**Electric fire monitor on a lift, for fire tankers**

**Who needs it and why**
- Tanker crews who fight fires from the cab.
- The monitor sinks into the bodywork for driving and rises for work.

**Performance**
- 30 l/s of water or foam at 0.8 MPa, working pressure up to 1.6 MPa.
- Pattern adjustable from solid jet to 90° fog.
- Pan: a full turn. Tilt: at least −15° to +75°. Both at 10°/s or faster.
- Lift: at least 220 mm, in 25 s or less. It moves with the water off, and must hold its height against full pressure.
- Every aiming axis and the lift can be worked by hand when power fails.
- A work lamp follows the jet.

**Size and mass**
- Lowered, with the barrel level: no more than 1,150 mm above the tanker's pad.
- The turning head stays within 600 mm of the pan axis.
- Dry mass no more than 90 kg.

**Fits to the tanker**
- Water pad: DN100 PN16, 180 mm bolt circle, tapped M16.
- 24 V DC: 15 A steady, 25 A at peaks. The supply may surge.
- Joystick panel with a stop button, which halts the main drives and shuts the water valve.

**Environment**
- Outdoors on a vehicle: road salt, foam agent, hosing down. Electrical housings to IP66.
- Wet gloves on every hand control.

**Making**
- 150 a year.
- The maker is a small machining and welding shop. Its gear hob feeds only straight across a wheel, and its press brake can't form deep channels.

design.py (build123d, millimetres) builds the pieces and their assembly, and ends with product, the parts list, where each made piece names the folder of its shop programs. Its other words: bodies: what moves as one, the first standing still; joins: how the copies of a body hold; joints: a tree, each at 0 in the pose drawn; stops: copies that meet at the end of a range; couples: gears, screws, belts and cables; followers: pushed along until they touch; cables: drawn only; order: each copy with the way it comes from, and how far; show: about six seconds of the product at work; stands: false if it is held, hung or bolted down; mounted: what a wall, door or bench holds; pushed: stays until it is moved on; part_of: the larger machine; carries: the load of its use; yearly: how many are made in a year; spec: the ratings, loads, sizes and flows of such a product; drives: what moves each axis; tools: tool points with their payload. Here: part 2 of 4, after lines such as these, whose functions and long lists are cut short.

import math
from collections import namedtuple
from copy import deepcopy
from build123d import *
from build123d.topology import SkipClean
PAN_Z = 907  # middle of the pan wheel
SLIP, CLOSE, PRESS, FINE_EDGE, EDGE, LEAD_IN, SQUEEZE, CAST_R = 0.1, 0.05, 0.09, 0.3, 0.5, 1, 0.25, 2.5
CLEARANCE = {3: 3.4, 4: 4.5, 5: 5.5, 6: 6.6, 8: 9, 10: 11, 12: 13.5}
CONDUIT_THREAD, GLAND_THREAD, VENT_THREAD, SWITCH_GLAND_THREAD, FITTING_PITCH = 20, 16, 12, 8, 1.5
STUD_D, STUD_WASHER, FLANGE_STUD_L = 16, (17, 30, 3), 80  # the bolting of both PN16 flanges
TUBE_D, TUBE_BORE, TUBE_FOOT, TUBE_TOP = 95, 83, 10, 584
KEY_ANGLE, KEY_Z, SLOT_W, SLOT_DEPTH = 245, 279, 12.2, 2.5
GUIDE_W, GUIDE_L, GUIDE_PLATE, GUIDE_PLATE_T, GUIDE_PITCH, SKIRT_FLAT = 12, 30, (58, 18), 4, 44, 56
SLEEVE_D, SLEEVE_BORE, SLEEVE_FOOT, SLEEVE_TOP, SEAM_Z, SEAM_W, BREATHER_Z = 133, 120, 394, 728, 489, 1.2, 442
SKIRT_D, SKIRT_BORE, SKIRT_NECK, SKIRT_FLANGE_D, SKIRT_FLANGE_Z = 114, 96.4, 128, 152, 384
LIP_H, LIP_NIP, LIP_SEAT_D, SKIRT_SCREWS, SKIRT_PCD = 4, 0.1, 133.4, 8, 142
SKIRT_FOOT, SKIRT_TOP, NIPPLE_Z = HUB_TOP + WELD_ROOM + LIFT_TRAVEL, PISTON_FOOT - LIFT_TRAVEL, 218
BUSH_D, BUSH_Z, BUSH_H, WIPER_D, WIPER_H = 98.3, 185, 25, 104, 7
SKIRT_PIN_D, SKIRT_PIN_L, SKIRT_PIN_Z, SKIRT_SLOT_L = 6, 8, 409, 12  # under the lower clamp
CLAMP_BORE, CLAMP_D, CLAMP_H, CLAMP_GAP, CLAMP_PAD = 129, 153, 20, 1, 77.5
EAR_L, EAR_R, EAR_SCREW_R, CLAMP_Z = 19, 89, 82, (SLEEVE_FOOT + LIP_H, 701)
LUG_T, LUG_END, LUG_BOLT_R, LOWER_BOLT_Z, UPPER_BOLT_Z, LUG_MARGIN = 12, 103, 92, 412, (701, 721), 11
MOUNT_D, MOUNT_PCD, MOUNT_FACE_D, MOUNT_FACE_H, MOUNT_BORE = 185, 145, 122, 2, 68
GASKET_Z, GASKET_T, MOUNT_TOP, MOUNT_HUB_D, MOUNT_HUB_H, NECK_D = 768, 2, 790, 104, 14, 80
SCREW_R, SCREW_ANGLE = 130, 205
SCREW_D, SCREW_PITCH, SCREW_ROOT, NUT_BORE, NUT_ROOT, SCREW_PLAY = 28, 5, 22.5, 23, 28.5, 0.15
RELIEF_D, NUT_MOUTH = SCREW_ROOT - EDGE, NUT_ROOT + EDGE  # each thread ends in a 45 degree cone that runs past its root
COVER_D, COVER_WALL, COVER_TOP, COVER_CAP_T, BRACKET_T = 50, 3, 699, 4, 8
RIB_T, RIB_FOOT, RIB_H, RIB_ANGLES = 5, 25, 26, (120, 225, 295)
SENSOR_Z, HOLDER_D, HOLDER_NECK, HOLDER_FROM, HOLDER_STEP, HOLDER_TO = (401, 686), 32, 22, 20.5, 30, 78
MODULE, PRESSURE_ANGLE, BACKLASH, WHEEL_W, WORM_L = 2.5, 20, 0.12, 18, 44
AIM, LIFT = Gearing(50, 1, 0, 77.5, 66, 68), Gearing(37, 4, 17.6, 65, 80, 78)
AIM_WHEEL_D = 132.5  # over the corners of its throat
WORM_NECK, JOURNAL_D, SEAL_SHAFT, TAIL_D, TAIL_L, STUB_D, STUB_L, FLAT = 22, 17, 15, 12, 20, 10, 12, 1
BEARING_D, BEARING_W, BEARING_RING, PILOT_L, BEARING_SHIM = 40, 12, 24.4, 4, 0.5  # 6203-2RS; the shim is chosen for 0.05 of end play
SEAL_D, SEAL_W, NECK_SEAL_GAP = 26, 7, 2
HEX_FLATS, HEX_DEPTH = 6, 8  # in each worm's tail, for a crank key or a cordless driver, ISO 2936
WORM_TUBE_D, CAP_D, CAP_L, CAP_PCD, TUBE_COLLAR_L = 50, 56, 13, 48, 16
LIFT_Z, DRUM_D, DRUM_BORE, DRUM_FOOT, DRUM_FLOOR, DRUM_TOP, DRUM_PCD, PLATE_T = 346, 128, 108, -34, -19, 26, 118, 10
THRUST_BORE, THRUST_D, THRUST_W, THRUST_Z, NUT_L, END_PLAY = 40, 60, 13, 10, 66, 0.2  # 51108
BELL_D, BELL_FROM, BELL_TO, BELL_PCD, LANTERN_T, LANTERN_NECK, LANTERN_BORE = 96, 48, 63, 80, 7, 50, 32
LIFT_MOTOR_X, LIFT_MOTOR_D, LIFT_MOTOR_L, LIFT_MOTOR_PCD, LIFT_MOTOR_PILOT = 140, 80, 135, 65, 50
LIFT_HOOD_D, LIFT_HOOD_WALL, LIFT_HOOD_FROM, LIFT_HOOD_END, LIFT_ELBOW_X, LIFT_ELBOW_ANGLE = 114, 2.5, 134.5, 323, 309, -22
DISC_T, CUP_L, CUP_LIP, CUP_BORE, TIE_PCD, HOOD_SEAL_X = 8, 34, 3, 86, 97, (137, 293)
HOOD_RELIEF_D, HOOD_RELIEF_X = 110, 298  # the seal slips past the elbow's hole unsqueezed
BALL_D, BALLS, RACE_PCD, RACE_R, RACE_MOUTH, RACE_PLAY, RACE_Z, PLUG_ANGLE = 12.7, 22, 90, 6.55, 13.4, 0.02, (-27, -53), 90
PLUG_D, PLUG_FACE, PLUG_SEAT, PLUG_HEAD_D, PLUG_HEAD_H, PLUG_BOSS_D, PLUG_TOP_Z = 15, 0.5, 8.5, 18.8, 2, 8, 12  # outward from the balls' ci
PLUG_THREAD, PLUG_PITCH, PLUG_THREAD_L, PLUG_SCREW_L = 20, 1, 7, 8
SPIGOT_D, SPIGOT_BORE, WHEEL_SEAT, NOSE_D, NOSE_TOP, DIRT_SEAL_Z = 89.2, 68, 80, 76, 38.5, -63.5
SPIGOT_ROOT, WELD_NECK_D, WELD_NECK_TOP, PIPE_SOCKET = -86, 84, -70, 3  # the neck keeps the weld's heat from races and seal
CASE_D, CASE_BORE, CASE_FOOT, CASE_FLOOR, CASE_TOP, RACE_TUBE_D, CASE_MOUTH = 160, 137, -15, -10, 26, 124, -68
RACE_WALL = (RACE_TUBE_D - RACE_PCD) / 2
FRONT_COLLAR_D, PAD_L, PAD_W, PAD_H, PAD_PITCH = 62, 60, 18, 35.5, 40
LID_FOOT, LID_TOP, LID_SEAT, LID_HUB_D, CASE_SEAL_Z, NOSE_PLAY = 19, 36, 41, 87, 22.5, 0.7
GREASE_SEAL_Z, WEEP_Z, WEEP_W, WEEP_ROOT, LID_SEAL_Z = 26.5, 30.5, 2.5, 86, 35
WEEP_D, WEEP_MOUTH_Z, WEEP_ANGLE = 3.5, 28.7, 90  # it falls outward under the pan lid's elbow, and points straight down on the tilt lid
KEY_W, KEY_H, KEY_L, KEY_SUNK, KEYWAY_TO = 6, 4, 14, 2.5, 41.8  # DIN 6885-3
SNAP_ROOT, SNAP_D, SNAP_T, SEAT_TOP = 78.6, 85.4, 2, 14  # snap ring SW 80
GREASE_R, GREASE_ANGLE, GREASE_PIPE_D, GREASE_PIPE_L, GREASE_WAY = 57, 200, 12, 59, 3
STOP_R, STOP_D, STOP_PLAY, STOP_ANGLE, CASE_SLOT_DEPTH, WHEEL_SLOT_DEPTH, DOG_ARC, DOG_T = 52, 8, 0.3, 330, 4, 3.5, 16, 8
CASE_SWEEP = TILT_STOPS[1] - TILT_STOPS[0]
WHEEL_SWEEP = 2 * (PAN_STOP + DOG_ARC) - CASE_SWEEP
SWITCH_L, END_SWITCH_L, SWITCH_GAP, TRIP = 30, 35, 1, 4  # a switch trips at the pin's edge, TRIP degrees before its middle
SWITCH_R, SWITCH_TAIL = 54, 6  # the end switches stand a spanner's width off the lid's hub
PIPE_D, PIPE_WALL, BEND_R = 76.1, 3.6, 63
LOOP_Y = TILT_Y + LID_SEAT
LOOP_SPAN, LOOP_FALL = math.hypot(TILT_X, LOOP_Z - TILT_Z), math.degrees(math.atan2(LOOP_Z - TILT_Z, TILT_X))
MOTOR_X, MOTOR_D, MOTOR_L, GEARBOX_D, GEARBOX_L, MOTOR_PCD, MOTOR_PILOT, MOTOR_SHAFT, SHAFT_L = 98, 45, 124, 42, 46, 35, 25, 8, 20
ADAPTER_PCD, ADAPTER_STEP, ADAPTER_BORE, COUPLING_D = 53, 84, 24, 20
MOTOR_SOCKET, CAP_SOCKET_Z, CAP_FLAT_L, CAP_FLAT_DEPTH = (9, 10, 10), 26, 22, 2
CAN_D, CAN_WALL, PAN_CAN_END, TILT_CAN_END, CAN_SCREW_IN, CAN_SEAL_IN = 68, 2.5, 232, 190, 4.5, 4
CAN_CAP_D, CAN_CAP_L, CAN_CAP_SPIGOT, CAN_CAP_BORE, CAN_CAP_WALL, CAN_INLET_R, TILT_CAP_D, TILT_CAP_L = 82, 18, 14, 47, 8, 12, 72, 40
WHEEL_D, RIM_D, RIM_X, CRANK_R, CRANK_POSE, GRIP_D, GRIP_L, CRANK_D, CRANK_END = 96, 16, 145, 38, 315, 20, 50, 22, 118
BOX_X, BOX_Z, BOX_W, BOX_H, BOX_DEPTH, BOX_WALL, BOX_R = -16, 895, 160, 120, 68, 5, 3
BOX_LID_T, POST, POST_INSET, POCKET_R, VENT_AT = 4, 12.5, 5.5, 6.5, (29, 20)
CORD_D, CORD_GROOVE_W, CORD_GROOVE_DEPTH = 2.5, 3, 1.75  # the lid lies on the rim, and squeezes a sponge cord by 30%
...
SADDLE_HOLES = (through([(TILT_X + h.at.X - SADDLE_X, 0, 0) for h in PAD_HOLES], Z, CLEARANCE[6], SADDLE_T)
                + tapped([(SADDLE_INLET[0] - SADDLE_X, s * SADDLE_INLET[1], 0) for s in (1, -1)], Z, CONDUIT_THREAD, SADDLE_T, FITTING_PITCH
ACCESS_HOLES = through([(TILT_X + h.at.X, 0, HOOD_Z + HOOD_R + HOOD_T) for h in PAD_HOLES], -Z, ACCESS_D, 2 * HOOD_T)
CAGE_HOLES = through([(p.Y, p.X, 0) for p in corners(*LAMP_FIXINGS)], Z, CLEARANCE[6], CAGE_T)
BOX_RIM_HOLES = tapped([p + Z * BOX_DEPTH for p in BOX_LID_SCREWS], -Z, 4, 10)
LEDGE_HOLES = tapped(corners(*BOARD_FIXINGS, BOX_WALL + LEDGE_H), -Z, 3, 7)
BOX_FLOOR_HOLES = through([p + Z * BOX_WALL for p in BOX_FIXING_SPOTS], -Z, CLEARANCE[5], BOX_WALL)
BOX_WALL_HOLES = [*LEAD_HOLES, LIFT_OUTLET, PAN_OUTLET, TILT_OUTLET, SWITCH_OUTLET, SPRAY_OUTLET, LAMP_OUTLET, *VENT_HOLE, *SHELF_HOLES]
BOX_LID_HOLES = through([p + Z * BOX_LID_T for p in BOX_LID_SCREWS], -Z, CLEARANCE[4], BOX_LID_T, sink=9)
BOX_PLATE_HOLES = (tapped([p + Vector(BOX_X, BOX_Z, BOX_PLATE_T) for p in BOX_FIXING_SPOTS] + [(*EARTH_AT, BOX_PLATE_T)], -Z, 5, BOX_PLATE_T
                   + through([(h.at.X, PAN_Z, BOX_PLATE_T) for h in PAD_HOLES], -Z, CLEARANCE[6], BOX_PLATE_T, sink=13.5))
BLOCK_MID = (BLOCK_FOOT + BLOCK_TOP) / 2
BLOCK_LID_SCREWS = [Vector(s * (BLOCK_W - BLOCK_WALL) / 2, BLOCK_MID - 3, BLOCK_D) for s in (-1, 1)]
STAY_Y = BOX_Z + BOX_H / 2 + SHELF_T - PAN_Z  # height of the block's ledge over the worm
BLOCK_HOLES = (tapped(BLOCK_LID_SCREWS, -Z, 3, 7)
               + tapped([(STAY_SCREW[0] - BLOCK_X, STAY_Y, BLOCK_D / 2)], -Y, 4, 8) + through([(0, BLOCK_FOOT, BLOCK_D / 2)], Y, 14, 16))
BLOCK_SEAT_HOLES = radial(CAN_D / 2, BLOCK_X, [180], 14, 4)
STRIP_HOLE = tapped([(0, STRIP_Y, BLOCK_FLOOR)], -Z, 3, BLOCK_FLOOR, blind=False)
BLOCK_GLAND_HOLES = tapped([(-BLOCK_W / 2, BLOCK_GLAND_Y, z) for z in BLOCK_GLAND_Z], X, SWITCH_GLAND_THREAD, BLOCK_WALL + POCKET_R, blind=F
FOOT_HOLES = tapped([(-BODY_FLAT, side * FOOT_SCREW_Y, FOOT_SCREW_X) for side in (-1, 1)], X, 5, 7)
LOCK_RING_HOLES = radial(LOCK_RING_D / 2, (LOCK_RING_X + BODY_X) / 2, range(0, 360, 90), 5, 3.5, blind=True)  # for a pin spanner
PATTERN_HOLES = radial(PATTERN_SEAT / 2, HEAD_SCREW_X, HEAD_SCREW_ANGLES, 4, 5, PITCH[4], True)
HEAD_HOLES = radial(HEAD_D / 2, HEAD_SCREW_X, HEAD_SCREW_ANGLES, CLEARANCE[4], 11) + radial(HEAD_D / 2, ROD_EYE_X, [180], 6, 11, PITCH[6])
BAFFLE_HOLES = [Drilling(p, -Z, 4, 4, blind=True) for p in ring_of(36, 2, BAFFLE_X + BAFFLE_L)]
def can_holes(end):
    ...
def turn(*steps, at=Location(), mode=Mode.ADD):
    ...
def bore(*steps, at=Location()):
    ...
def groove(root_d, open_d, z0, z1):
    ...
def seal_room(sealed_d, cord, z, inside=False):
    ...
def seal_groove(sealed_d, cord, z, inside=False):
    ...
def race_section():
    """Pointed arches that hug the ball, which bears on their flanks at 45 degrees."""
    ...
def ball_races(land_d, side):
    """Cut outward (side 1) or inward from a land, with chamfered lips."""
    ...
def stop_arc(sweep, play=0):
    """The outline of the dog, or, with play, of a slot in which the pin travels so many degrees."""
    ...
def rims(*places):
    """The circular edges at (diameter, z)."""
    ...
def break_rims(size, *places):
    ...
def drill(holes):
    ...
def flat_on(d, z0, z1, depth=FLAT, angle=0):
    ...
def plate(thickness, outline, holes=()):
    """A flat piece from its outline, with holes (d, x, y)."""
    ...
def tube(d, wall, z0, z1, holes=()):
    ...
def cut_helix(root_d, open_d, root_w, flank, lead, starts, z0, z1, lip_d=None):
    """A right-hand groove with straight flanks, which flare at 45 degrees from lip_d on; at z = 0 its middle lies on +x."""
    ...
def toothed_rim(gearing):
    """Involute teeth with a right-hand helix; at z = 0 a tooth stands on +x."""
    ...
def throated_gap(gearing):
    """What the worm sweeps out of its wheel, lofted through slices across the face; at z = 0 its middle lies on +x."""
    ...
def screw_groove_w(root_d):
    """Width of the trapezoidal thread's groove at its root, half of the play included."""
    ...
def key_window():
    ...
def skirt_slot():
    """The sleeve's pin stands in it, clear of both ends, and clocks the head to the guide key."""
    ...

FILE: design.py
def make_guide_skirt():
    with BuildPart() as part:
        pilot = SLEEVE_BORE - SLIP
        turn((SKIRT_D, SKIRT_FOOT, SKIRT_FLANGE_Z), (SKIRT_D, SKIRT_NECK, SKIRT_FLANGE_Z - 7, SKIRT_FLANGE_Z),
             (SKIRT_FLANGE_D, SKIRT_FLANGE_Z, CLAMP_Z[0] - LIP_NIP), (pilot, SLEEVE_FOOT, SKIRT_TOP))
        bore((SKIRT_BORE, SKIRT_FOOT, SKIRT_TOP), (WIPER_D, SKIRT_FOOT, SKIRT_FOOT + WIPER_H))
        break_rims(LEAD_IN, (SKIRT_D, SKIRT_FOOT), (pilot, SKIRT_TOP))
        break_rims(EDGE, (WIPER_D, SKIRT_FOOT), (SKIRT_FLANGE_D, SKIRT_FLANGE_Z))
        groove(pilot, LIP_SEAT_D, SLEEVE_FOOT, CLAMP_Z[0])
        groove(BUSH_D, SKIRT_BORE, BUSH_Z, BUSH_Z + BUSH_H + 2 * SLIP)
        flat_on(SKIRT_D, KEY_Z - GUIDE_PLATE[0] / 2 - 2, KEY_Z + GUIDE_PLATE[0] / 2 + 2, SKIRT_D / 2 - SKIRT_FLAT)
        extrude(key_window(), SKIRT_BORE / 2 - SKIRT_FLAT - 1, mode=Mode.SUBTRACT)
        extrude(skirt_slot(), SKIRT_PIN_L, mode=Mode.SUBTRACT)
        drill(SKIRT_NIPPLE_HOLE + KEY_SCREW_HOLES + SKIRT_SCREW_HOLES)
    return part.part


def make_guide_key():
    """It reaches through the skirt into the inner tube's slot, and keeps the sleeve from turning."""
    with BuildPart() as part:
        with BuildSketch():
            RectangleRounded(*GUIDE_PLATE, 4)
        extrude(amount=GUIDE_PLATE_T)
        with BuildSketch():
            SlotOverall(GUIDE_L, GUIDE_W)
        extrude(amount=TUBE_D / 2 - SLOT_DEPTH + 4 * SLIP - SKIRT_FLAT)
        drill(GUIDE_HOLES)
    return part.part


def make_clamp_half():
    """The holes in its underside take the skirt's screws; in the upper clamp they stay empty."""
    with BuildPart() as part:
        with BuildSketch():
            Circle(CLAMP_D / 2)
            Rectangle(2 * EAR_L, 2 * EAR_R)
            Rectangle(2 * CLAMP_PAD, 34)
            Circle(CLAMP_BORE / 2, mode=Mode.SUBTRACT)
            split(bisect_by=Plane.YZ.offset(CLAMP_GAP))
        extrude(amount=CLAMP_H)
        drill(EAR_HOLES + CLAMP_HOLES)
    return part.part


def clamp_lug(holes):
    with BuildPart() as part:
        low, high = holes[0].at.Y - LUG_MARGIN, holes[-1].at.Y + LUG_MARGIN
        with BuildSketch():
            with Locations(((CLAMP_PAD + LUG_END) / 2, (low + high) / 2)):
                Rectangle(LUG_END - CLAMP_PAD, high - low)
            chamfer(vertices().group_by(Axis.X)[-1], 3)
        extrude(amount=LUG_T)
        drill(holes)
    return part.part


def make_lower_lug():
    return clamp_lug(LOWER_LUG_HOLES)


def make_upper_lug():
    return clamp_lug(UPPER_LUG_HOLES)


# Lift drive

def worm_tube(gearing, stock):
    """The tube round a worm, with the collar for its cap."""
    turn((WORM_TUBE_D, -gearing.rear, gearing.front), (CAP_D, -gearing.rear - stock, TUBE_COLLAR_L - gearing.rear), at=worm_frame(gearing))


def worm_bore(gearing, stock):
    """Both bearing seats are one bore."""
    rear, front, mouth = -gearing.rear - stock, gearing.front + stock, BEARING_D + 2 * EDGE
    lead_ins = [] if stock else [(mouth, BEARING_D, rear, rear + EDGE), (BEARING_D, mouth, front - EDGE, front)]
    bore((BEARING_D - 2 * stock, rear, front), *lead_ins, at=worm_frame(gearing))


def lift_housing_body(stock=0):
    """The casting, with so much stock on the faces that are machined."""
    with BuildPart() as part:
        turn((DRUM_D, DRUM_FOOT, DRUM_TOP + stock))
        worm_tube(LIFT, stock)
        turn((WORM_TUBE_D + 4, BELL_D - 6, BELL_FROM, BELL_TO), (BELL_D, BELL_TO, LIFT.front + stock), at=worm_frame(LIFT))
        with Locations((BELL_TO - 7, -LIFT.centres / 2, 0)):
            Box(18, 24, 36)  # web between bell and drum
        bore((DRUM_BORE - 2 * stock, DRUM_FLOOR + stock, DRUM_TOP + stock), (THRUST_BORE + SLIP - 2 * stock, DRUM_FOOT, 0),
             (THRUST_D + SLIP - 2 * stock, stock - THRUST_Z - THRUST_W, 0))
        worm_bore(LIFT, stock)
    return part.part


def make_lift_housing():
    with BuildPart() as part:
        add(lift_housing_body())
        break_rims(EDGE, (DRUM_BORE, DRUM_TOP), (THRUST_D + SLIP, DRUM_FLOOR))
        drill(DRUM_HOLES + LIFT_REAR_HOLES + BELL_HOLES + LIFT_NIPPLE_HOLE)
    return part.part


def make_housing_plate():
    with BuildPart() as part:
        seat, top = THRUST_Z + THRUST_W + END_PLAY, DRUM_TOP + PLATE_T
        turn((DRUM_BORE - SLIP, seat - 4, DRUM_TOP), (DRUM_D, DRUM_TOP, top))
        bore((THRUST_D + SLIP, seat - 4, seat), (THRUST_BORE + SLIP, seat, top))
        break_rims(EDGE, (DRUM_BORE - SLIP, seat - 4), (THRUST_D + SLIP, seat - 4))
        break_rims(LEAD_IN, (DRUM_D, top))
        drill(PLATE_HOLES)
    return part.part


def wheel_nut_blank():
    with BuildPart() as part:
        turn((THRUST_BORE, -NUT_L / 2, NUT_L / 2), (THRUST_D - 4, -THRUST_Z, THRUST_Z), (wheel_d(LIFT) + 2 * MODULE, -WHEEL_W / 2, WHEEL_W / 2))
        bore((NUT_BORE, -NUT_L / 2, NUT_L / 2))
        break_rims(EDGE, (THRUST_BORE, -NUT_L / 2), (THRUST_BORE, NUT_L / 2))
        break_rims((NUT_MOUTH - NUT_BORE) / 2, (NUT_BORE, -NUT_L / 2), (NUT_BORE, NUT_L / 2))
    return part.part


def make_wheel_nut():
    with BuildPart() as part:
        add(wheel_nut_blank())
        groove(wheel_d(LIFT) - 3 * MODULE, DRUM_BORE, -WHEEL_W / 2, WHEEL_W / 2)
        with SkipClean():
            cut_helix(NUT_ROOT, NUT_BORE - 1, screw_groove_w(NUT_ROOT), 15, SCREW_PITCH, 1, -NUT_L / 2 - SCREW_PITCH, NUT_L / 2 + SCREW_PITCH)
            add(toothed_rim(LIFT).cut(Solid.make_cylinder(THRUST_D / 2, NUT_L, Plane.XY.offset(-NUT_L / 2))), clean=False)
    return part.part


def worm_groove_w(gearing):
    return worm_lead(gearing) / gearing.starts / 2 + BACKLASH / 2 - 2.5 * MODULE * math.tan(math.radians(worm_flank(gearing)))


def worm_stub_end(gearing):
    return (LIFT_MOTOR_X if gearing is LIFT else MOTOR_X) - SHAFT_L - 2


def worm_blank(gearing):
    with BuildPart() as part:
        rear, front, tail, stub = PILOT_L - gearing.rear, gearing.front - PILOT_L, -gearing.rear - CAP_L - 1, worm_stub_end(gearing)
        turn((TAIL_D - CLOSE, tail - TAIL_L, tail), (SEAL_SHAFT, tail, rear), (JOURNAL_D, rear, front), (WORM_NECK, rear + BEARING_W + BEARING_SHIM, front - BEARING_W),
             (worm_d(gearing) + 2 * MODULE, -WORM_L / 2, WORM_L / 2), (STUB_D, front, stub))
        if stub - STUB_L > front:
            turn((SEAL_SHAFT, front, stub - STUB_L))
        break_rims(EDGE, (TAIL_D - CLOSE, tail - TAIL_L), (SEAL_SHAFT, tail), (JOURNAL_D, rear), (JOURNAL_D, front), (STUB_D, stub),
                   (WORM_NECK, front - BEARING_W))
    return part.part


def worm_flats(gearing):
    """(diameter, from, to) of the flats for the hand drive and for the coupling."""
    tail, stub = -gearing.rear - CAP_L - 1, worm_stub_end(gearing)
    return (TAIL_D, tail - TAIL_L, tail - 2), (STUB_D, stub - STUB_L + 2, stub)


def worm(gearing):
    with BuildPart() as part:
        add(worm_blank(gearing))
        for flat in worm_flats(gearing):
            flat_on(*flat)
        drill(hex_pilot(gearing))
        hexagon(HEX_FLATS, hex_pilot(gearing)[0].at.Z, hex_pilot(gearing)[0].at.Z + HEX_DEPTH, Mode.SUBTRACT)
        d, lead = worm_d(gearing), worm_lead(gearing)
        with SkipClean():
            cut_helix(d - 2.5 * MODULE, d + 2 * MODULE + 1, worm_groove_w(gearing), worm_flank(gearing), lead, gearing.starts, -WORM_L / 2 - 4, WORM_L / 2 + 4)
    return part.part


def make_lift_worm():
    return worm(LIFT)


def make_aim_worm():
    return worm(AIM)


def make_worm_cap():
    with BuildPart() as part:
        turn((BEARING_D - SLIP, -PILOT_L, 0), (CAP_D, 0, CAP_L))
        bore((BEARING_D - 8, -PILOT_L, -1), (SEAL_D, -1, SEAL_W - 1), (SEAL_SHAFT + 1, 0, CAP_L))
        break_rims(EDGE, (BEARING_D - SLIP, -PILOT_L), (CAP_D, CAP_L), (CAP_D, 0), (SEAL_D, -1))
        drill(CAP_HOLES)
    return part.part


def make_lift_lantern():
    with BuildPart() as part:
        x, disc, spigot = LIFT.front, LIFT_MOTOR_X - DISC_T, LIFT_HOOD_D - 2 * LIFT_HOOD_WALL - 2 * SLIP
        turn((BEARING_D - SLIP, x - PILOT_L, x), (BELL_D, x, x + LANTERN_T), (LANTERN_NECK, x, disc), (LIFT_HOOD_D, disc, LIFT_HOOD_FROM),
            (spigot, disc, LIFT_MOTOR_X))
        bore((LANTERN_BORE, x - PILOT_L, LIFT_MOTOR_X), (LIFT_MOTOR_PILOT + SLIP, LIFT_MOTOR_X - 3, LIFT_MOTOR_X))
        break_rims(EDGE, (BEARING_D - SLIP, x - PILOT_L), (spigot, LIFT_MOTOR_X), (LIFT_MOTOR_PILOT + SLIP, LIFT_MOTOR_X), (BELL_D, x),
                   (BELL_D, x + LANTERN_T), (LIFT_HOOD_D, disc))
        seal_groove(LIFT_HOOD_D - 2 * LIFT_HOOD_WALL, 2, HOOD_SEAL_X[0])
        drill(LANTERN_HOLES)
    return part.part


def shroud(d, wall, z0, z1, holes):
    """A turned tube, with a lead-in for the spigot at each end."""
    with BuildPart() as part:
        add(tube(d, wall, z0, z1, holes))
        break_rims(EDGE, (d - 2 * wall, z0), (d - 2 * wall, z1))
    return part.part


def make_lift_hood():
    with BuildPart() as part:
        inner = LIFT_HOOD_D - 2 * LIFT_HOOD_WALL
        add(shroud(LIFT_HOOD_D, LIFT_HOOD_WALL, LIFT_HOOD_FROM, LIFT_HOOD_END, LIFT_HOOD_HOLE))
        bore((inner, HOOD_RELIEF_D, HOOD_RELIEF_X - 2, HOOD_RELIEF_X), (HOOD_RELIEF_D, HOOD_RELIEF_X, LIFT_HOOD_END))
    return part.part


def make_hood_end():
    with BuildPart() as part:
        mouth, spigot = LIFT_HOOD_END - CUP_L, LIFT_HOOD_D - 2 * LIFT_HOOD_WALL - 2 * SLIP
        turn((spigot, mouth, LIFT_HOOD_END), (HOOD_RELIEF_D - 2 * SLIP, HOOD_RELIEF_X + 1, LIFT_HOOD_END),
            (LIFT_HOOD_D, LIFT_HOOD_END, LIFT_HOOD_END + CUP_LIP))
        bore((CUP_BORE, mouth, LIFT_HOOD_END - 1))
        break_rims(LEAD_IN, (spigot, mouth), (LIFT_HOOD_D, LIFT_HOOD_END + CUP_LIP))
        seal_groove(LIFT_HOOD_D - 2 * LIFT_HOOD_WALL, 2, HOOD_SEAL_X[1])
        drill(CUP_HOLES)
    return part.part


def make_cover_tube():
    return tube(COVER_D, COVER_WALL, LIFT_Z + DRUM_TOP + PLATE_T, COVER_TOP, COVER_HOLES)


def make_cover_cap():
    with BuildPart() as part:
        with BuildSketch():
            Circle(COVER_D / 2)
        extrude(amount=COVER_CAP_T)
    return part.part


def make_cover_rib():
    r = COVER_D / 2
    return plate(RIB_T, [(r, 0), (r + RIB_FOOT, 0), (r + RIB_FOOT, 5), (r + 5, RIB_H), (r, RIB_H)])


def make_lower_bracket():
    near, far, foot, top = CLAMP_PAD + 1.5, SCREW_R - COVER_D / 2, LIFT_Z + DRUM_TOP + PLATE_T, LOWER_BOLT_Z + 15
    return plate(BRACKET_T, [(near, foot), (far, foot), (far, top), (near + 5, top), (near, top - 5)], [(CLEARANCE[12], LUG_BOLT_R, LOWER_BOLT_Z)])


def make_upper_bracket():
    near, far, cap = CLAMP_PAD + 1.5, SCREW_R - COVER_D / 2, COVER_TOP + COVER_CAP_T
    low, top = UPPER_BOLT_Z[0] - LUG_MARGIN, UPPER_BOLT_Z[1] + LUG_MARGIN
    outline = [(near, low + 6), (far - 6, low - 8), (far, low - 8), (far, cap), (SCREW_R, cap), (SCREW_R, cap + 13), (LUG_BOLT_R + 4, top), (near + 7, top),
        (near, top - 7)]
    return plate(BRACKET_T, outline, [(CLEARANCE[10], LUG_BOLT_R, z) for z in UPPER_BOLT_Z])


def make_sensor_holder():
    with BuildPart() as part:
        turn((HOLDER_NECK, HOLDER_FROM, HOLDER_STEP), (HOLDER_D, HOLDER_STEP, HOLDER_TO))
        bore((12, HOLDER_FROM, HOLDER_STEP + 3), (CONDUIT_THREAD - FITTING_PITCH, HOLDER_STEP + 3, HOLDER_TO), (CONDUIT_THREAD, HOLDER_TO - 10, HOLDER_TO))
        break_rims(LEAD_IN, (HOLDER_D, HOLDER_STEP), (HOLDER_D, HOLDER_TO))
    return part.part


# Swivels and waterway

def make_flange_gasket():
    with BuildPart() as part:
        with BuildSketch():
            Circle((MOUNT_PCD - STUD_D) / 2 - 3 * SLIP)
            Circle(MOUNT_BORE / 2 + 2, mode=Mode.SUBTRACT)
        extrude(amount=GASKET_T + 2 * SQUEEZE)
    return part.part


def make_monitor_flange():
    with BuildPart() as part:
        face, top = GASKET_Z + GASKET_T, PAN_Z + SPIGOT_ROOT
        pilot = top - 2 * PIPE_SOCKET
        turn((MOUNT_FACE_D, face, MOUNT_TOP), (MOUNT_D, face + MOUNT_FACE_H, MOUNT_TOP), (MOUNT_HUB_D, NECK_D, MOUNT_TOP, MOUNT_TOP + MOUNT_HUB_H),
            (NECK_D, MOUNT_TOP, pilot - 2), (NECK_D, PIPE_D, pilot - 2, pilot), (PIPE_D, pilot, top))
        bore((MOUNT_BORE, face, top))
        break_rims(LEAD_IN, (MOUNT_D, MOUNT_TOP))
        break_rims(EDGE, (PIPE_D, top))
        fillet(rims((MOUNT_FACE_D, face + MOUNT_FACE_H)), LEAD_IN)
        drill(MOUNT_HOLES)
    return part.part


def key_seat():
    with BuildSketch(KEY_FLOOR) as sketch:
        SlotOverall(KEY_L, KEY_W)
    return sketch.sketch


def make_spigot():
    with BuildPart() as part:
        seat, end = WHEEL_SEAT + PRESS, SPIGOT_ROOT - PIPE_SOCKET
        turn((WELD_NECK_D, end, WELD_NECK_TOP), (SPIGOT_D, WELD_NECK_TOP, -WHEEL_W / 2), (seat, -WHEEL_W / 2, SEAT_TOP), (NOSE_D, SEAT_TOP, NOSE_TOP))
        bore((PIPE_D + 3 * SLIP, end, SPIGOT_ROOT), (SPIGOT_BORE, SPIGOT_ROOT, NOSE_TOP))
        break_rims(LEAD_IN, (NOSE_D, NOSE_TOP), (seat, SEAT_TOP), (SPIGOT_D, -WHEEL_W / 2), (SPIGOT_D, WELD_NECK_TOP))
        break_rims(EDGE, (PIPE_D + 3 * SLIP, end))
        groove(SNAP_ROOT, seat, WHEEL_W / 2, WHEEL_W / 2 + SNAP_T + 2 * SLIP)
        ball_races(SPIGOT_D, -1)
        seal_groove(RACE_PCD, 3, DIRT_SEAL_Z)
        extrude(key_seat(), KEY_H, mode=Mode.SUBTRACT)
    return part.part


def gear_case_body(stock=0):
    """The casting, with so much stock on the faces that are machined."""
    with BuildPart() as part:
        turn((CASE_D, CASE_FOOT, CASE_TOP + stock), (RACE_TUBE_D, CASE_MOUTH, CASE_FOOT))
        fillet(rims((CASE_D, CASE_FOOT), (RACE_TUBE_D, CASE_MOUTH)), CAST_R)
        fillet(rims((RACE_TUBE_D, CASE_FOOT)), LEAD_IN)
        worm_tube(AIM, stock)
        turn((FRONT_COLLAR_D, AIM.front - TUBE_COLLAR_L, AIM.front + stock), at=worm_frame(AIM))
        with Locations((0, -AIM.centres - (PAD_H + stock) / 2, 0)):
            Box(PAD_L, PAD_H + stock, PAD_W)
        bore((CASE_BORE - 2 * stock, CASE_FLOOR + stock, CASE_TOP + stock), (RACE_PCD - 2 * stock, CASE_MOUTH, 0),
             (RACE_PCD + 2 * LEAD_IN, RACE_PCD - 2 * stock, CASE_MOUTH, CASE_MOUTH + LEAD_IN + stock))
        bore((CASE_D + 1, CASE_TOP + stock, FRONT_COLLAR_D))
        worm_bore(AIM, stock)
    return part.part


def make_gear_case():
    with BuildPart() as part:
        add(gear_case_body())
        break_rims(EDGE, (CASE_BORE, CASE_TOP))
        ball_races(RACE_PCD, 1)
        extrude(Pos(0, 0, CASE_FLOOR) * stop_arc(CASE_SWEEP, STOP_PLAY), CASE_SLOT_DEPTH, dir=-Z, mode=Mode.SUBTRACT)
        for hole in PLUG_HOLES:
            bore((PLUG_THREAD - PLUG_PITCH, 0, RACE_WALL - PLUG_SEAT), (PLUG_D, 0, RACE_WALL + 1), at=facing(hole.at, hole.along))
        drill(CASE_TOP_HOLES + CASE_REAR_HOLES + CASE_FRONT_HOLES + PAD_HOLES + PLUG_HOLES + CASE_NIPPLE_HOLE + CASE_WALL_HOLE)
    return part.part


def ball_plug_blank():
    with BuildPart() as part:
        turn((PLUG_D - SLIP, PLUG_FACE, PLUG_SEAT), (PLUG_HEAD_D, PLUG_SEAT, PLUG_SEAT + PLUG_HEAD_H), (PLUG_BOSS_D, PLUG_SEAT, PLUG_TOP_Z))
        break_rims(EDGE, (PLUG_BOSS_D, PLUG_TOP_Z))
    return part.part


def make_ball_plug():
    """It carries the race on across the filling hole, and straddles the balls, which clock it. Its screw bears on the small boss, and so can't turn it."""
    with BuildPart() as part:
        add(ball_plug_blank())
        swivel_axis = Axis(Z * -RACE_PCD / 2, Y)
        revolve((Plane.YZ * race_section()).rotate(swivel_axis, -15), swivel_axis, 30, mode=Mode.SUBTRACT)
    return part.part


def make_aim_wheel():
    """At z = 0 a tooth stands on +x."""
    with BuildPart() as part:
        turn((AIM_WHEEL_D, -WHEEL_W / 2, WHEEL_W / 2))
        bore((WHEEL_SEAT, -WHEEL_W / 2, WHEEL_W / 2))
        break_rims(EDGE, (WHEEL_SEAT, -WHEEL_W / 2), (WHEEL_SEAT, WHEEL_W / 2))
        Torus(AIM.centres, worm_d(AIM) / 2 - MODULE, mode=Mode.SUBTRACT)
        with Locations((KEYWAY_TO - KEY_H, 0)):
            Box(2 * KEY_H, KEY_W + SLIP, WHEEL_W, mode=Mode.SUBTRACT)
        extrude(Pos(0, 0, -WHEEL_W / 2) * stop_arc(WHEEL_SWEEP, STOP_PLAY), WHEEL_SLOT_DEPTH, dir=Z, mode=Mode.SUBTRACT)
        drill(PIN_HOLE)
        gap = throated_gap(AIM)
        with PolarLocations(0, AIM.teeth, 180 / AIM.teeth):
            add(gap, mode=Mode.SUBTRACT, clean=False)
    return part.part


def make_stop_dog():
    with BuildPart() as part:
        extrude(stop_arc(DOG_ARC), DOG_T, dir=Z)
    return part.part

def case_lid_body(stock=0):
    """As turned, with so much stock on the faces that are finished once its own elbow is welded in."""
    with BuildPart() as part:
        pilot, nose_bore = CASE_BORE - SLIP + 2 * stock, NOSE_D + NOSE_PLAY - 2 * stock
        hub_top = LID_SEAT + PIPE_SOCKET
        turn((pilot, LID_FOOT, CASE_TOP), (CASE_D, CASE_TOP - stock, LID_TOP), (LID_HUB_D, LID_TOP, hub_top))
        bore((nose_bore, LID_FOOT, NOSE_TOP + 0.5), (PIPE_D - 2 * PIPE_WALL, LID_FOOT, LID_SEAT), (PIPE_D + 3 * SLIP, LID_SEAT, hub_top))
        break_rims(LEAD_IN + stock, (nose_bore, LID_FOOT), (pilot, LID_FOOT))
        break_rims(EDGE + stock, (CASE_D, CASE_TOP - stock))
        break_rims(EDGE, (CASE_D, LID_TOP), (LID_HUB_D, hub_top), (PIPE_D + 3 * SLIP, hub_top))
        fillet(rims((LID_HUB_D, LID_TOP)), LEAD_IN)
    return part.part


def lid_grooves():
    """What seeps past the water seal gathers in the second groove and leaves by the weep hole; a second seal keeps it from the gears."""
    return [seal_room(NOSE_D, 3.5, LID_SEAL_Z, inside=True), (WEEP_ROOT, NOSE_D, WEEP_Z - WEEP_W / 2, WEEP_Z + WEEP_W / 2),
            seal_room(NOSE_D, 2, GREASE_SEAL_Z, inside=True), seal_room(CASE_BORE, 2, CASE_SEAL_Z)]


def make_case_lid():
    with BuildPart() as part:
        add(case_lid_body())
        for sizes in lid_grooves():
            groove(*sizes)
        drill(LID_HOLES + WEEP_HOLE + through([WEEP_MOUTH], -WEEP_HOLE[0].along, WEEP_D, 1))
    return part.part


def make_long_pipe():
    return tube(PIPE_D, PIPE_WALL, 0, LOOP_Y - BEND_R)


def make_short_pipe():
    return tube(PIPE_D, PIPE_WALL, 0, LOOP_SPAN - 2 * BEND_R)


def make_grease_pipe():
    with BuildPart() as part:
        turn((6, -9, 0), (GREASE_PIPE_D, 0, GREASE_PIPE_L))
        bore((GREASE_WAY, -9, 8), (GREASE_WAY, 5, 5.4, 6), (5, 6, GREASE_PIPE_L))
        break_rims(EDGE, (6, -9), (GREASE_PIPE_D, GREASE_PIPE_L))
        groove(4.6, 6, -2, 0)
        drill(GREASE_NIPPLE_HOLE)
    return part.part


# Pan and tilt drives

def make_motor_adapter():
    with BuildPart() as part:
        x, spigot = AIM.front, CAN_D - 2 * CAN_WALL
        turn((BEARING_D - SLIP, x - PILOT_L, x), (CAN_D, x, ADAPTER_STEP), (spigot - 2 * SLIP, ADAPTER_STEP, MOTOR_X))
        bore((ADAPTER_BORE, x - PILOT_L, MOTOR_X), (MOTOR_PILOT + SLIP, MOTOR_X - 3, MOTOR_X), (BEARING_D - 8, x - PILOT_L, x - 1))
        break_rims(EDGE, (BEARING_D - SLIP, x - PILOT_L), (spigot - 2 * SLIP, MOTOR_X), (CAN_D, x))
        seal_groove(spigot, 2, MOTOR_X - CAN_SEAL_IN)
        drill(ADAPTER_HOLES + MOTOR_SCREW_POCKETS)
    return part.part


def make_pan_can():
    return shroud(CAN_D, CAN_WALL, ADAPTER_STEP, PAN_CAN_END, can_holes(PAN_CAN_END) + BLOCK_SEAT_HOLES)


def make_tilt_can():
    return shroud(CAN_D, CAN_WALL, ADAPTER_STEP, TILT_CAN_END, can_holes(TILT_CAN_END))


def can_cap(d, length, wall, holes):
    with BuildPart() as part:
        spigot = CAN_D - 2 * CAN_WALL
        turn((spigot - 2 * SLIP, -CAN_CAP_SPIGOT, 0), (TILT_CAP_D, 0, length), (d, 5, length))
        bore((CAN_CAP_BORE, -CAN_CAP_SPIGOT, length - wall))
        break_rims(LEAD_IN, (spigot - 2 * SLIP, -CAN_CAP_SPIGOT), (CAN_CAP_D, 5), (d, length), (TILT_CAP_D, 0))
        seal_groove(spigot, 2, CAN_SEAL_IN - CAN_CAP_SPIGOT)
        drill(holes)
    return part.part


def make_pan_cap():
    return can_cap(CAN_CAP_D, CAN_CAP_L, CAN_CAP_WALL, PAN_CAP_HOLES)


def make_tilt_cap():
    """A deep cup over the encoder, with a flat for the motor's socket."""
    with BuildPart() as part:
        add(can_cap(TILT_CAP_D, TILT_CAP_L, CAN_CAP_WALL / 2, TILT_CAP_HOLES))
        flat_on(TILT_CAP_D, CAP_SOCKET_Z - CAP_FLAT_L / 2, CAP_SOCKET_Z + CAP_FLAT_L / 2, CAP_FLAT_DEPTH, 180)
    return part.part


def make_crank_shaft():
    with BuildPart() as part:
        x = AIM.rear + CAP_L + 1
        turn((CRANK_D, x, CRANK_END), (TAIL_D - CLOSE, CRANK_END, CRANK_END + TAIL_L))
        break_rims(EDGE, (CRANK_D, x), (CRANK_D, CRANK_END), (TAIL_D - CLOSE, CRANK_END + TAIL_L))
        drill(CRANK_SOCKET + CRANK_HOLES)
        flat_on(TAIL_D, CRANK_END + 2, CRANK_END + TAIL_L)
    return part.part


def terminal_outline():
    with BuildSketch() as sketch:
        with Locations((0, BLOCK_MID)):
            Rectangle(BLOCK_W, BLOCK_TOP - BLOCK_FOOT)
        with Locations((-(BLOCK_W + BLOCK_LEDGE) / 2, (BLOCK_FOOT + STAY_Y) / 2)):
            Rectangle(BLOCK_LEDGE, STAY_Y - BLOCK_FOOT)
        fillet(vertices().sort_by_distance((-BLOCK_W / 2, STAY_Y))[0], POCKET_R - 1)
    return sketch.sketch


def terminal_room():
    with BuildSketch(Plane.XY.offset(BLOCK_D)) as sketch:
        with Locations((0, ROOM_Y)):
            RectangleRounded(BLOCK_W - 2 * BLOCK_WALL, ROOM_H, POCKET_R)
    return sketch.sketch


def make_terminal_block():
    with BuildPart() as part:
        extrude(terminal_outline(), BLOCK_D)
        extrude(terminal_room(), BLOCK_FLOOR - BLOCK_D, mode=Mode.SUBTRACT)
        bore((CAN_D, -BLOCK_W, BLOCK_W), at=Pos(0, 0, BLOCK_D / 2) * ALONG_X)
        drill(BLOCK_HOLES + BLOCK_GLAND_HOLES + STRIP_HOLE)
    return part.part


def terminal_cover(thickness, open_room):
    with BuildPart() as part:
        with BuildSketch():
            with Locations((0, BLOCK_MID)):
                Rectangle(BLOCK_W, BLOCK_TOP - BLOCK_FOOT)
            with Locations(*[(p.X, p.Y) for p in BLOCK_LID_SCREWS]):
                Circle(CLEARANCE[3] / 2, mode=Mode.SUBTRACT)
            if open_room:
                add(Pos(0, 0, -BLOCK_D) * terminal_room(), mode=Mode.SUBTRACT)
            else:
                with Locations(PRY_SLOT_AT):
                    SlotOverall(*PRY_SLOT, mode=Mode.SUBTRACT)
        extrude(amount=thickness)
    return part.part


def make_terminal_lid():
    return terminal_cover(BLOCK_LID_T, open_room=False)


def make_terminal_gasket():
    return terminal_cover(BLOCK_GASKET_T + 2 * SQUEEZE, open_room=True)


def hood_front(z):
    """The hood's front edge leans forward to a peak."""
    return HOOD_FRONT + (HOOD_PEAK - HOOD_FRONT) * (z - HOOD_FOOT) / (HOOD_Z + HOOD_R - HOOD_FOOT)


def make_tilt_hood():
    with BuildPart() as part:
        with BuildLine(Plane.YZ.offset(HOOD_REAR)) as arch:
            Line((-HOOD_R, HOOD_FOOT), (-HOOD_R, HOOD_Z))
            ThreePointArc((-HOOD_R, HOOD_Z), (0, HOOD_Z + HOOD_R), (HOOD_R, HOOD_Z))
            Line((HOOD_R, HOOD_Z), (HOOD_R, HOOD_FOOT))
        front = Plane((HOOD_FRONT, 0, HOOD_FOOT), z_dir=(HOOD_Z + HOOD_R - HOOD_FOOT, 0, HOOD_FRONT - HOOD_PEAK))
        for edge in arch.edges():
            skin = Face.extrude(edge, X * HOOD_PEAK).split(front, Keep.BOTTOM)
            outward = skin.normal_at().dot(skin.position_at(0.5, 0.5) - Z * HOOD_Z - X * skin.position_at(0.5, 0.5).X) > 0
            thicken(skin, HOOD_T if outward else -HOOD_T)
        cut_faces = faces().sort_by(SortBy.AREA)[:-2 * len(arch.edges())]
        skins = faces() - cut_faces
        chamfer([e for e in cut_faces.edges() if e in skins.edges()], FINE_EDGE)
        drill(ACCESS_HOLES)
    return part.part


def channel(width, leg, thickness, length):
    """Bent sheet along x: its web lies on z = 0, and its legs stand up, width apart outside."""
    with BuildSketch(Plane.YZ) as section:
        with Locations((0, leg)):
            RectangleRounded(width, 2 * leg, 2 * thickness)
            RectangleRounded(width - 2 * thickness, 2 * (leg - thickness), thickness, mode=Mode.SUBTRACT)
        Rectangle(width, 2 * leg, mode=Mode.INTERSECT)
    extrude(section.sketch, length / 2, both=True)


def make_hood_saddle():
    with BuildPart() as part:
        with BuildSketch():
            Rectangle(SADDLE_L, SADDLE_W)
        extrude(amount=SADDLE_T)
        drill(SADDLE_HOLES)
    return part.part


# Control box

def box_pocket(level):
    """The room inside the box: level 0 between the board's ledges, level 1 above them."""
    with BuildSketch() as sketch:
        w, h = BOX_W - 2 * BOX_WALL, BOX_H - 2 * POST
        Rectangle(w, h if level else h - 2 * (LEDGE - 1))
        Rectangle(w - 2 * (LEDGE + 1), h)
        fillet([v for v in vertices() if abs(v.X) > w / 2 - 1 or abs(v.Y) > h / 2 - 1], POCKET_R)
    return sketch.sketch


def cord_line(aside=0):
    """The sealing cord's way round the room, inside the lid's screws; or a line so far outside it."""
    off = BOX_WALL / 2 + aside
    with BuildSketch() as sketch:
        RectangleRounded(BOX_W - 2 * (BOX_WALL - off), BOX_H - 2 * (POST - off), POCKET_R + off)
    return sketch.sketch


def make_box():
    with BuildPart() as part:
        with BuildSketch():
            RectangleRounded(BOX_W, BOX_H, BOX_R)
        extrude(amount=BOX_DEPTH)
        for level in (0, 1):
            extrude(Pos(0, 0, BOX_WALL + level * LEDGE_H) * box_pocket(level), BOX_DEPTH, dir=Z, mode=Mode.SUBTRACT)
        with BuildSketch(Plane.XY.offset(BOX_DEPTH)):
            add(cord_line(CORD_GROOVE_W / 2))
            add(cord_line(-CORD_GROOVE_W / 2), mode=Mode.SUBTRACT)
        extrude(amount=-CORD_GROOVE_DEPTH, mode=Mode.SUBTRACT)
        drill(BOX_RIM_HOLES + LEDGE_HOLES + BOX_FLOOR_HOLES + BOX_WALL_HOLES)
    return part.part


def make_box_gasket():
    with BuildPart() as part:
        path = cord_line().wire()
        with BuildSketch(Plane(path @ 0, z_dir=path % 0)):
            Circle(CORD_D / 2)
        sweep(path=path)
    return part.part


def make_box_lid():
    with BuildPart() as part:
        with BuildSketch():
            RectangleRounded(BOX_W, BOX_H, BOX_R)
        extrude(amount=BOX_LID_T)
        drill(BOX_LID_HOLES)
    return part.part


def make_box_plate():
    with BuildPart() as part:
        with BuildSketch():
            with Locations((sum(BOX_PLATE_X) / 2, sum(BOX_PLATE_Z) / 2)):
                RectangleRounded(BOX_PLATE_X[1] - BOX_PLATE_X[0], BOX_PLATE_Z[1] - BOX_PLATE_Z[0], BOX_R)
        extrude(amount=BOX_PLATE_T)
        drill(BOX_PLATE_HOLES)
    return part.part


def make_board():
    with BuildPart() as part:
        with BuildSketch():
            Rectangle(BOARD_W, BOARD_H)
            chamfer(vertices(), BOARD_CHAMFER)
            with Locations(*corners(*BOARD_FIXINGS)):
                Circle(1.6, mode=Mode.SUBTRACT)
        extrude(amount=BOARD_T)
    return part.part


def make_shelf():
    outline = [(8, -150), (8, -192), (40, -208), (62, -208), (140, -168), (140, -150)]
    return plate(SHELF_T, outline, [(CLEARANCE[5], *p) for p in SHELF_BOLTS] + [(CLEARANCE[4], *p) for p in SHELF_SCREWS])


def make_stay():
    x, y = STAY_SCREW
    outline = [(41, -190), (41, -207), (62, -207), (140, -167), (x + 6, y - 16), (x + 6, y + 9), (x - 9, y + 9), (116, -148), (92, -160)]
    return plate(SHELF_T, outline, [(CLEARANCE[5], *p) for p in SHELF_BOLTS] + [(CLEARANCE[4], x, y)])


# Barrel and nozzle

def make_outlet_tube():
    with BuildPart() as part:
        turn((PIPE_D, BEND_R, OUTLET_THREAD_X), (NOZZLE_THREAD, OUTLET_THREAD_X, OUTLET_NOSE_X), (OUTLET_NOSE_D, OUTLET_NOSE_X, OUTLET_END))
        bore((OUTLET_BORE, BEND_R, OUTLET_END), (PIPE_D - 2 * PIPE_WALL, OUTLET_BORE, BEND_R, VANE_X))
        break_rims(LEAD_IN, (NOZZLE_THREAD, OUTLET_NOSE_X), (OUTLET_NOSE_D, OUTLET_END))
        groove(NOZZLE_THREAD - 3.6, PIPE_D, OUTLET_THREAD_X - 5, OUTLET_THREAD_X)
    return part.part


def make_vane():
    w, slot = OUTLET_BORE / 2 - 0.15, VANE_T / 2 + SLIP
    return plate(VANE_T, [(0, -w), (VANE_L, -w), (VANE_L, -slot), (VANE_L / 2, -slot), (VANE_L / 2, slot), (VANE_L, slot), (VANE_L, w), (0, w)])


def make_lock_ring():
    with BuildPart() as part:
        turn((LOCK_RING_D, LOCK_RING_X, BODY_X))
        bore((NOZZLE_THREAD, LOCK_RING_X, BODY_X))
        break_rims(LEAD_IN, (LOCK_RING_D, LOCK_RING_X), (LOCK_RING_D, BODY_X))
        drill(LOCK_RING_HOLES)
    return part.part


def nozzle_seat():
    """The bore bends out into a 45 degree cone, which the water follows without a sharp edge."""
    with BuildSketch(Plane.XZ) as sketch:
        knee = BARREL_END - (SEAT_D - BODY_BORE) / 2
        Polygon((0, BODY_STEP), (BODY_BORE / 2, BODY_STEP), (BODY_BORE / 2, knee), (SEAT_D / 2, BARREL_END), (0, BARREL_END), align=None)
        fillet(vertices().sort_by_distance((BODY_BORE / 2, knee))[0], SEAT_R)
    return sketch.sketch


def make_nozzle_body():
    with BuildPart() as part:
        seal_bore, shoulder = OUTLET_NOSE_D + SLIP, OUTLET_END + 2
        turn((BODY_D, BODY_X, BODY_TAPER[0]), (BODY_D, BODY_WAIST, *BODY_TAPER), (BODY_WAIST, BODY_TAPER[1], BODY_STEP),
            (BARREL_D - BARREL_PLAY, BODY_STEP, BARREL_END))
        bore((NOZZLE_THREAD, BODY_X, RELIEF_X[1]), (seal_bore, BODY_X, shoulder), (SPIDER_D, shoulder, STEM_REAR),
             (SPIDER_BORE, BODY_BORE, STEM_REAR, STEM_REAR + 10), (BODY_BORE, STEM_REAR, BODY_STEP))
        revolve(nozzle_seat(), Axis.Z, mode=Mode.SUBTRACT)
        break_rims(LEAD_IN, (BODY_D, BODY_X), (BODY_WAIST, BODY_STEP))
        break_rims(EDGE, (SPIDER_D, shoulder))
        groove(NOZZLE_THREAD + 0.8, NOZZLE_THREAD, *RELIEF_X)
        seal_groove(OUTLET_NOSE_D, 3, NOZZLE_SEAL_X, inside=True)
        groove(CLIP_ROOT, SPIDER_D, SPIDER_X - CLIP_T - SLIP, SPIDER_X)
        for x in BARREL_SEAL_X:
            seal_groove(BARREL_D, 3, x)
        flat_on(BODY_D, BODY_TAPER[0], BODY_STEP, BODY_D / 2 - BODY_FLAT, 180)
        drill(FOOT_HOLES)
    return part.part


def spider_blank():
    with BuildPart() as part:
        turn((SPIDER_D - SLIP, 0, SPIDER_T))
        bore((10 + 2 * SLIP, 0, SPIDER_T))
        break_rims(EDGE, (SPIDER_D - SLIP, SPIDER_T))
    return part.part


def spider_windows():
    with BuildSketch() as sketch:
        Circle(SPIDER_BORE / 2)
        Circle(SPIDER_HUB / 2, mode=Mode.SUBTRACT)
        with PolarLocations(SPIDER_BORE / 2, SPOKES):
            Rectangle(SPIDER_BORE, SPOKE_W, mode=Mode.SUBTRACT)
        fillet(vertices(), WINDOW_R)
    return sketch.sketch


def make_spider():
    """Its windows leave 2030 mm2, over twice the jet's section."""
    with BuildPart() as part:
        add(spider_blank())
        extrude(spider_windows(), SPIDER_T, dir=Z, mode=Mode.SUBTRACT)
    return part.part


def make_stem():
    with BuildPart() as part:
        rear, front = STEM_REAR, STEM_FRONT
        turn((10, rear - STEM_TAIL, rear), (STEM_D, rear, front), (10, front, front + STEM_NOSE))
        break_rims(LEAD_IN, (10, rear - STEM_TAIL), (10, front + STEM_NOSE))
        groove(7.7, 10, rear - 3, rear)
        groove(7.7, 10, front, front + 3)
    return part.part


def make_baffle():
    with BuildPart() as part:
        foot, face = STEM_FRONT + SHIM_T, BAFFLE_X + BAFFLE_L
        turn((STEM_D + 2, BAFFLE_D, foot, BAFFLE_X), (BAFFLE_D, BAFFLE_X, face))
        bore((10, foot, face))
        break_rims(LEAD_IN, (BAFFLE_D, face))
        drill(BAFFLE_HOLES)
    return part.part


def fog_cone(end):
    return BARREL_D, BARREL_D + 2 * (end - FOG_X), FOG_X, end


def pattern_sleeve_blank():
    with BuildPart() as part:
        turn((PATTERN_D, BODY_STEP, PATTERN_WAIST[1]), (PATTERN_D, PATTERN_CONE_D, PATTERN_WAIST[1], PATTERN_CONE - 4),
             (PATTERN_CONE_D, PATTERN_CONE - 4, PATTERN_CONE), (PATTERN_SEAT - SLIP, PATTERN_CONE, PATTERN_END))
        bore((BARREL_D, BODY_STEP, PATTERN_END), fog_cone(TEETH_X), (fog_cone(TEETH_X)[1], TEETH_X, PATTERN_END))
        break_rims(LEAD_IN, (PATTERN_D, BODY_STEP), (BARREL_D, BODY_STEP))
        groove(PATTERN_D - 6, PATTERN_D, *PATTERN_WAIST)
    return part.part


def make_pattern_sleeve():
    with BuildPart() as part:
        add(pattern_sleeve_blank())
        with Locations(Z * PATTERN_END), PolarLocations(PATTERN_SEAT / 2, TEETH):
            Box(PATTERN_SEAT - BARREL_D, TEETH_GAP, 2 * (PATTERN_END - TEETH_X), mode=Mode.SUBTRACT)
        drill(PATTERN_HOLES)
    return part.part


def make_nozzle_head():
    with BuildPart() as part:
        turn((HEAD_STEP_D, PATTERN_CONE, HEAD_STEP_X), (HEAD_D, HEAD_STEP_X, HEAD_LIP_X), (HEAD_LIP_D, HEAD_LIP_X, HEAD_END))
        bore((PATTERN_SEAT, PATTERN_CONE, HEAD_END), fog_cone(HEAD_END))
        break_rims(2.5, (HEAD_LIP_D, HEAD_END))
        break_rims(LEAD_IN, (HEAD_STEP_D, PATTERN_CONE), (HEAD_D, HEAD_STEP_X), (HEAD_LIP_D, HEAD_LIP_X), (PATTERN_SEAT, PATTERN_CONE))
        drill(HEAD_HOLES)
    return part.part


def make_rod_post():
    with BuildPart() as part:
        turn((ROD_POST_D, HEAD_D / 2, ROD_H - ROD_EYE_T / 2))
        bore((CLEARANCE[6], HEAD_D / 2, ROD_H))
    return part.part


def make_lamp_plate():
    with BuildPart() as part:
        with BuildSketch():
            foot = LAMP_Z - CAGE_W / 2
            Polygon((-CAGE_W / 2, foot), (CAGE_W / 2, foot), (CAGE_W / 2, foot + CAGE_W + 6), (30, -18), (-30, -18), (-CAGE_W / 2, foot + CAGE_W + 6),
                align=None)
            Circle(PIPE_D / 2, mode=Mode.SUBTRACT)
            with Locations(*[p + Y * LAMP_Z for p in corners(*LAMP_FIXINGS)]):
                SlotOverall(14, CLEARANCE[6], rotation=90, mode=Mode.SUBTRACT)
        extrude(amount=LAMP_PLATE_T)
    return part.part


def make_lamp_rib():
    with BuildPart() as part:
        with BuildSketch():
            eye = (LAMP_PLATE_X - 16, LAMP_Z - 4)
            Polygon((LAMP_PLATE_X, -PIPE_D / 2), (LAMP_PLATE_X - 28, -PIPE_D / 2), (eye[0] - 16, eye[1]), (eye[0] - 10, eye[1] - 16),
                (eye[0] + 4, eye[1] - 28), (LAMP_PLATE_X, eye[1] - 30), align=None)
            fillet([v for v in vertices() if v.X < LAMP_PLATE_X and v.Y <= eye[1]], LAMP_RIB_R)
            with Locations(eye):
                Circle(10, mode=Mode.SUBTRACT)
            with Locations((eye[0], eye[1] + 30)):
                Circle(8, mode=Mode.SUBTRACT)
        extrude(amount=LAMP_PLATE_T, dir=Z)
    return part.part


def make_lamp_cheek():
    with BuildPart() as part:
        channel(CAGE_W, CAGE_L, CAGE_T, CAGE_W)
        bore((WINDOW_D, -CAGE_W, CAGE_W), at=facing(Z * CAGE_L / 2, Y))
        drill(CAGE_HOLES)
        split(bisect_by=Plane(Y * CHEEK_GAP, z_dir=Y))
    return part.part


# Standard parts

HEXAGON = {4: (7, 2.8, 3.2), 5: (8, 3.5, 4.7), 6: (10, 4, 5.2), 10: (16, 6.4, 8.4), 12: (18, 7.5, 10.8), 16: (24, 10, 14.8)}  # flats, head, nut
WASHER_M6 = 1.6
SOCKET = {3: (5.5, 2.5), 4: (7, 3), 5: (8.5, 4), 6: (10, 5), 8: (13, 6)}  # head, key


def hexagon(flats, z0, z1, mode=Mode.ADD):
    with BuildSketch(Plane.XY.offset(z0)) as sketch:
        RegularPolygon(flats / 2, 6, major_radius=False)
    extrude(sketch.sketch, z1 - z0, mode=mode)


def crowned_hexagon(flats, height):
    hexagon(flats, 0, height)
    turn((flats, 1.2 * flats, 0, 0.07 * flats), (1.2 * flats, 0.07 * flats, height - 0.07 * flats), (1.2 * flats, flats, height - 0.07 * flats, height),
        mode=Mode.INTERSECT)


def shank(d, length):
    turn((0.8 * d, d, -length, 0.5 - length), (d, 0.5 - length, 0))


def hex_bolt(d, length):
    with BuildPart() as part:
        crowned_hexagon(*HEXAGON[d][:2])
        shank(d, length)
    return part.part


def nut(d):
    with BuildPart() as part:
        crowned_hexagon(HEXAGON[d][0], HEXAGON[d][2])
        bore((d, 0, 2 * d))
    return part.part


def nyloc_m10():
    with BuildPart() as part:
        add(nut(10))
        turn((15, 12.8, 8.4, 11.4))
        bore((10, 0, 12))
    return part.part


def dome_nut_m5():
    with BuildPart() as part:
        crowned_hexagon(8, 4)
        turn((7.6, 4, 7), (7.6, 5.6, 7, 9), (5.6, 2, 9, 10))
        bore((5, 0, 6))
    return part.part


def cap_screw(d, length):
    with BuildPart() as part:
        head, key = SOCKET[d]
        turn((head, 0, 0.9 * d), (head, 0.9 * head, 0.9 * d, d))
        shank(d, length)
        hexagon(key, 0.45 * d, d, Mode.SUBTRACT)
    return part.part


def button_screw(d, length):
    with BuildPart() as part:
        turn((1.9 * d, 0, 0.1 * d), (1.9 * d, 1.6 * d, 0.1 * d, 0.3 * d), (1.6 * d, 0.9 * d, 0.3 * d, 0.55 * d))
        shank(d, length)
        hexagon(0.63 * d, 0.2 * d, d, Mode.SUBTRACT)
    return part.part


def sunk_screw(d, length):
    with BuildPart() as part:
        turn((d, 2.24 * d, -0.62 * d, 0))
        shank(d, length)
        hexagon(0.63 * d, -0.44 * d, 0, Mode.SUBTRACT)
    return part.part


def stud(d, length, key=0):
    with BuildPart() as part:
        shank(d, length)
        if key:
            hexagon(key, -0.39 * length, 0, Mode.SUBTRACT)
    return part.part


def dowel(d, length):
    with BuildPart() as part:
        turn((d, 0, length))
        break_rims(d / 10, (d, 0), (d, length))
    return part.part


def ring(bore_d, outer_d, width):
    return tube(outer_d, (outer_d - bore_d) / 2, 0, width)


def o_ring(bore_d, cord):
    with BuildPart() as part:
        Torus((bore_d + cord) / 2, cord / 2)
    return part.part


def make_ball():
    with BuildPart() as part:
        Sphere(BALL_D / 2)
    return part.part


def split_ring(bore_d, outer_d, width):
    with BuildPart() as part:
        add(ring(bore_d, outer_d, width))
        with Locations((-outer_d / 2, 0)):
            Box(outer_d / 2, 5, 3 * width, mode=Mode.SUBTRACT)
    return part.part


def make_key():
    with BuildPart() as part:
        with BuildSketch():
            SlotOverall(KEY_L, KEY_W)
        extrude(amount=KEY_H)
    return part.part


def make_nipple():
    with BuildPart() as part:
        hexagon(7, 0, 3)
        turn((6, -5, 0), (4, 3, 6), (4, 6.5, 6, 7.5), (6.5, 4, 7.5, 10))
    return part.part


def vent(thread, flats, length):
    """A membrane vent or a relief valve."""
    with BuildPart() as part:
        hexagon(flats, 0, 4)
        turn((thread, -length, 0), (flats - 1, 4, 6))
    return part.part


def make_hood_plug():
    with BuildPart() as part:
        turn((ACCESS_D + 2 * SLIP, -2 * HOOD_T, 0), (ACCESS_D + 4, ACCESS_D + 2, 0, 1))
    return part.part


def make_end_switch():
    """Threaded all along; its end is the socket for its lead."""
    with BuildPart() as part:
        turn((8, 0, END_SWITCH_L))
        bore((5, END_SWITCH_L - 4, END_SWITCH_L))
    return part.part


def make_lift_switch():
    """Threaded all along; its lead is moulded into its tail."""
    with BuildPart() as part:
        turn((12, 0, SWITCH_L), (SWITCH_WIRE + 4, SWITCH_WIRE + 2, SWITCH_L, SWITCH_L + SWITCH_TAIL))
    return part.part


def angle_plug(d):
    """A keyed plug, IEC 61076-2; its nut screws over a socket's end at z = 0, and its lead leaves along +x."""
    with BuildPart() as part:
        turn((1.25 * d, -PLUG_NUT_L, 2), (1.1 * d, 2, 1.6 * d))
        turn((d, 0, 1.5 * d), (d, 0.7 * d, 1.5 * d, 2.5 * d), at=facing(Z * d, X))
        bore((d, -PLUG_NUT_L, 0))
    return part.part


def make_panel_socket():
    with BuildPart() as part:
        hexagon(18, 0, 4)
        turn((GLAND_THREAD, -FITTING_THREAD_L, 0), (12, 4, PANEL_SOCKET_H))
        bore((9, PANEL_SOCKET_H - PLUG_NUT_L, PANEL_SOCKET_H))
    return part.part


# Bought units

def make_terminal_strip():
    with BuildPart() as part:
        Box(*STRIP, align=(Align.CENTER, Align.CENTER, Align.MIN))
        bore((CLEARANCE[3], 0, STRIP[2]))
    return part.part


def make_elbow():
    with BuildPart() as part:
        with BuildSketch():
            Circle(PIPE_D / 2)
            Circle(PIPE_D / 2 - PIPE_WALL, mode=Mode.SUBTRACT)
        revolve(axis=Axis(X * BEND_R, Y), revolution_arc=90)
    return part.part


def motor_case(steps, pilot, pcd, screw, socket):
    """The face lies on z = 0 and the shaft points to -z."""
    with BuildPart() as part:
        turn((pilot, -2, 0), *steps)
        bore((MOTOR_SHAFT + SLIP, -2, 10))
        for spot in ring_of(pcd, 4):
            bore((screw, 0, 2 * screw - 1), at=Pos(spot))
        with Locations(socket):
            Box(*MOTOR_SOCKET, mode=Mode.SUBTRACT)
    return part.part
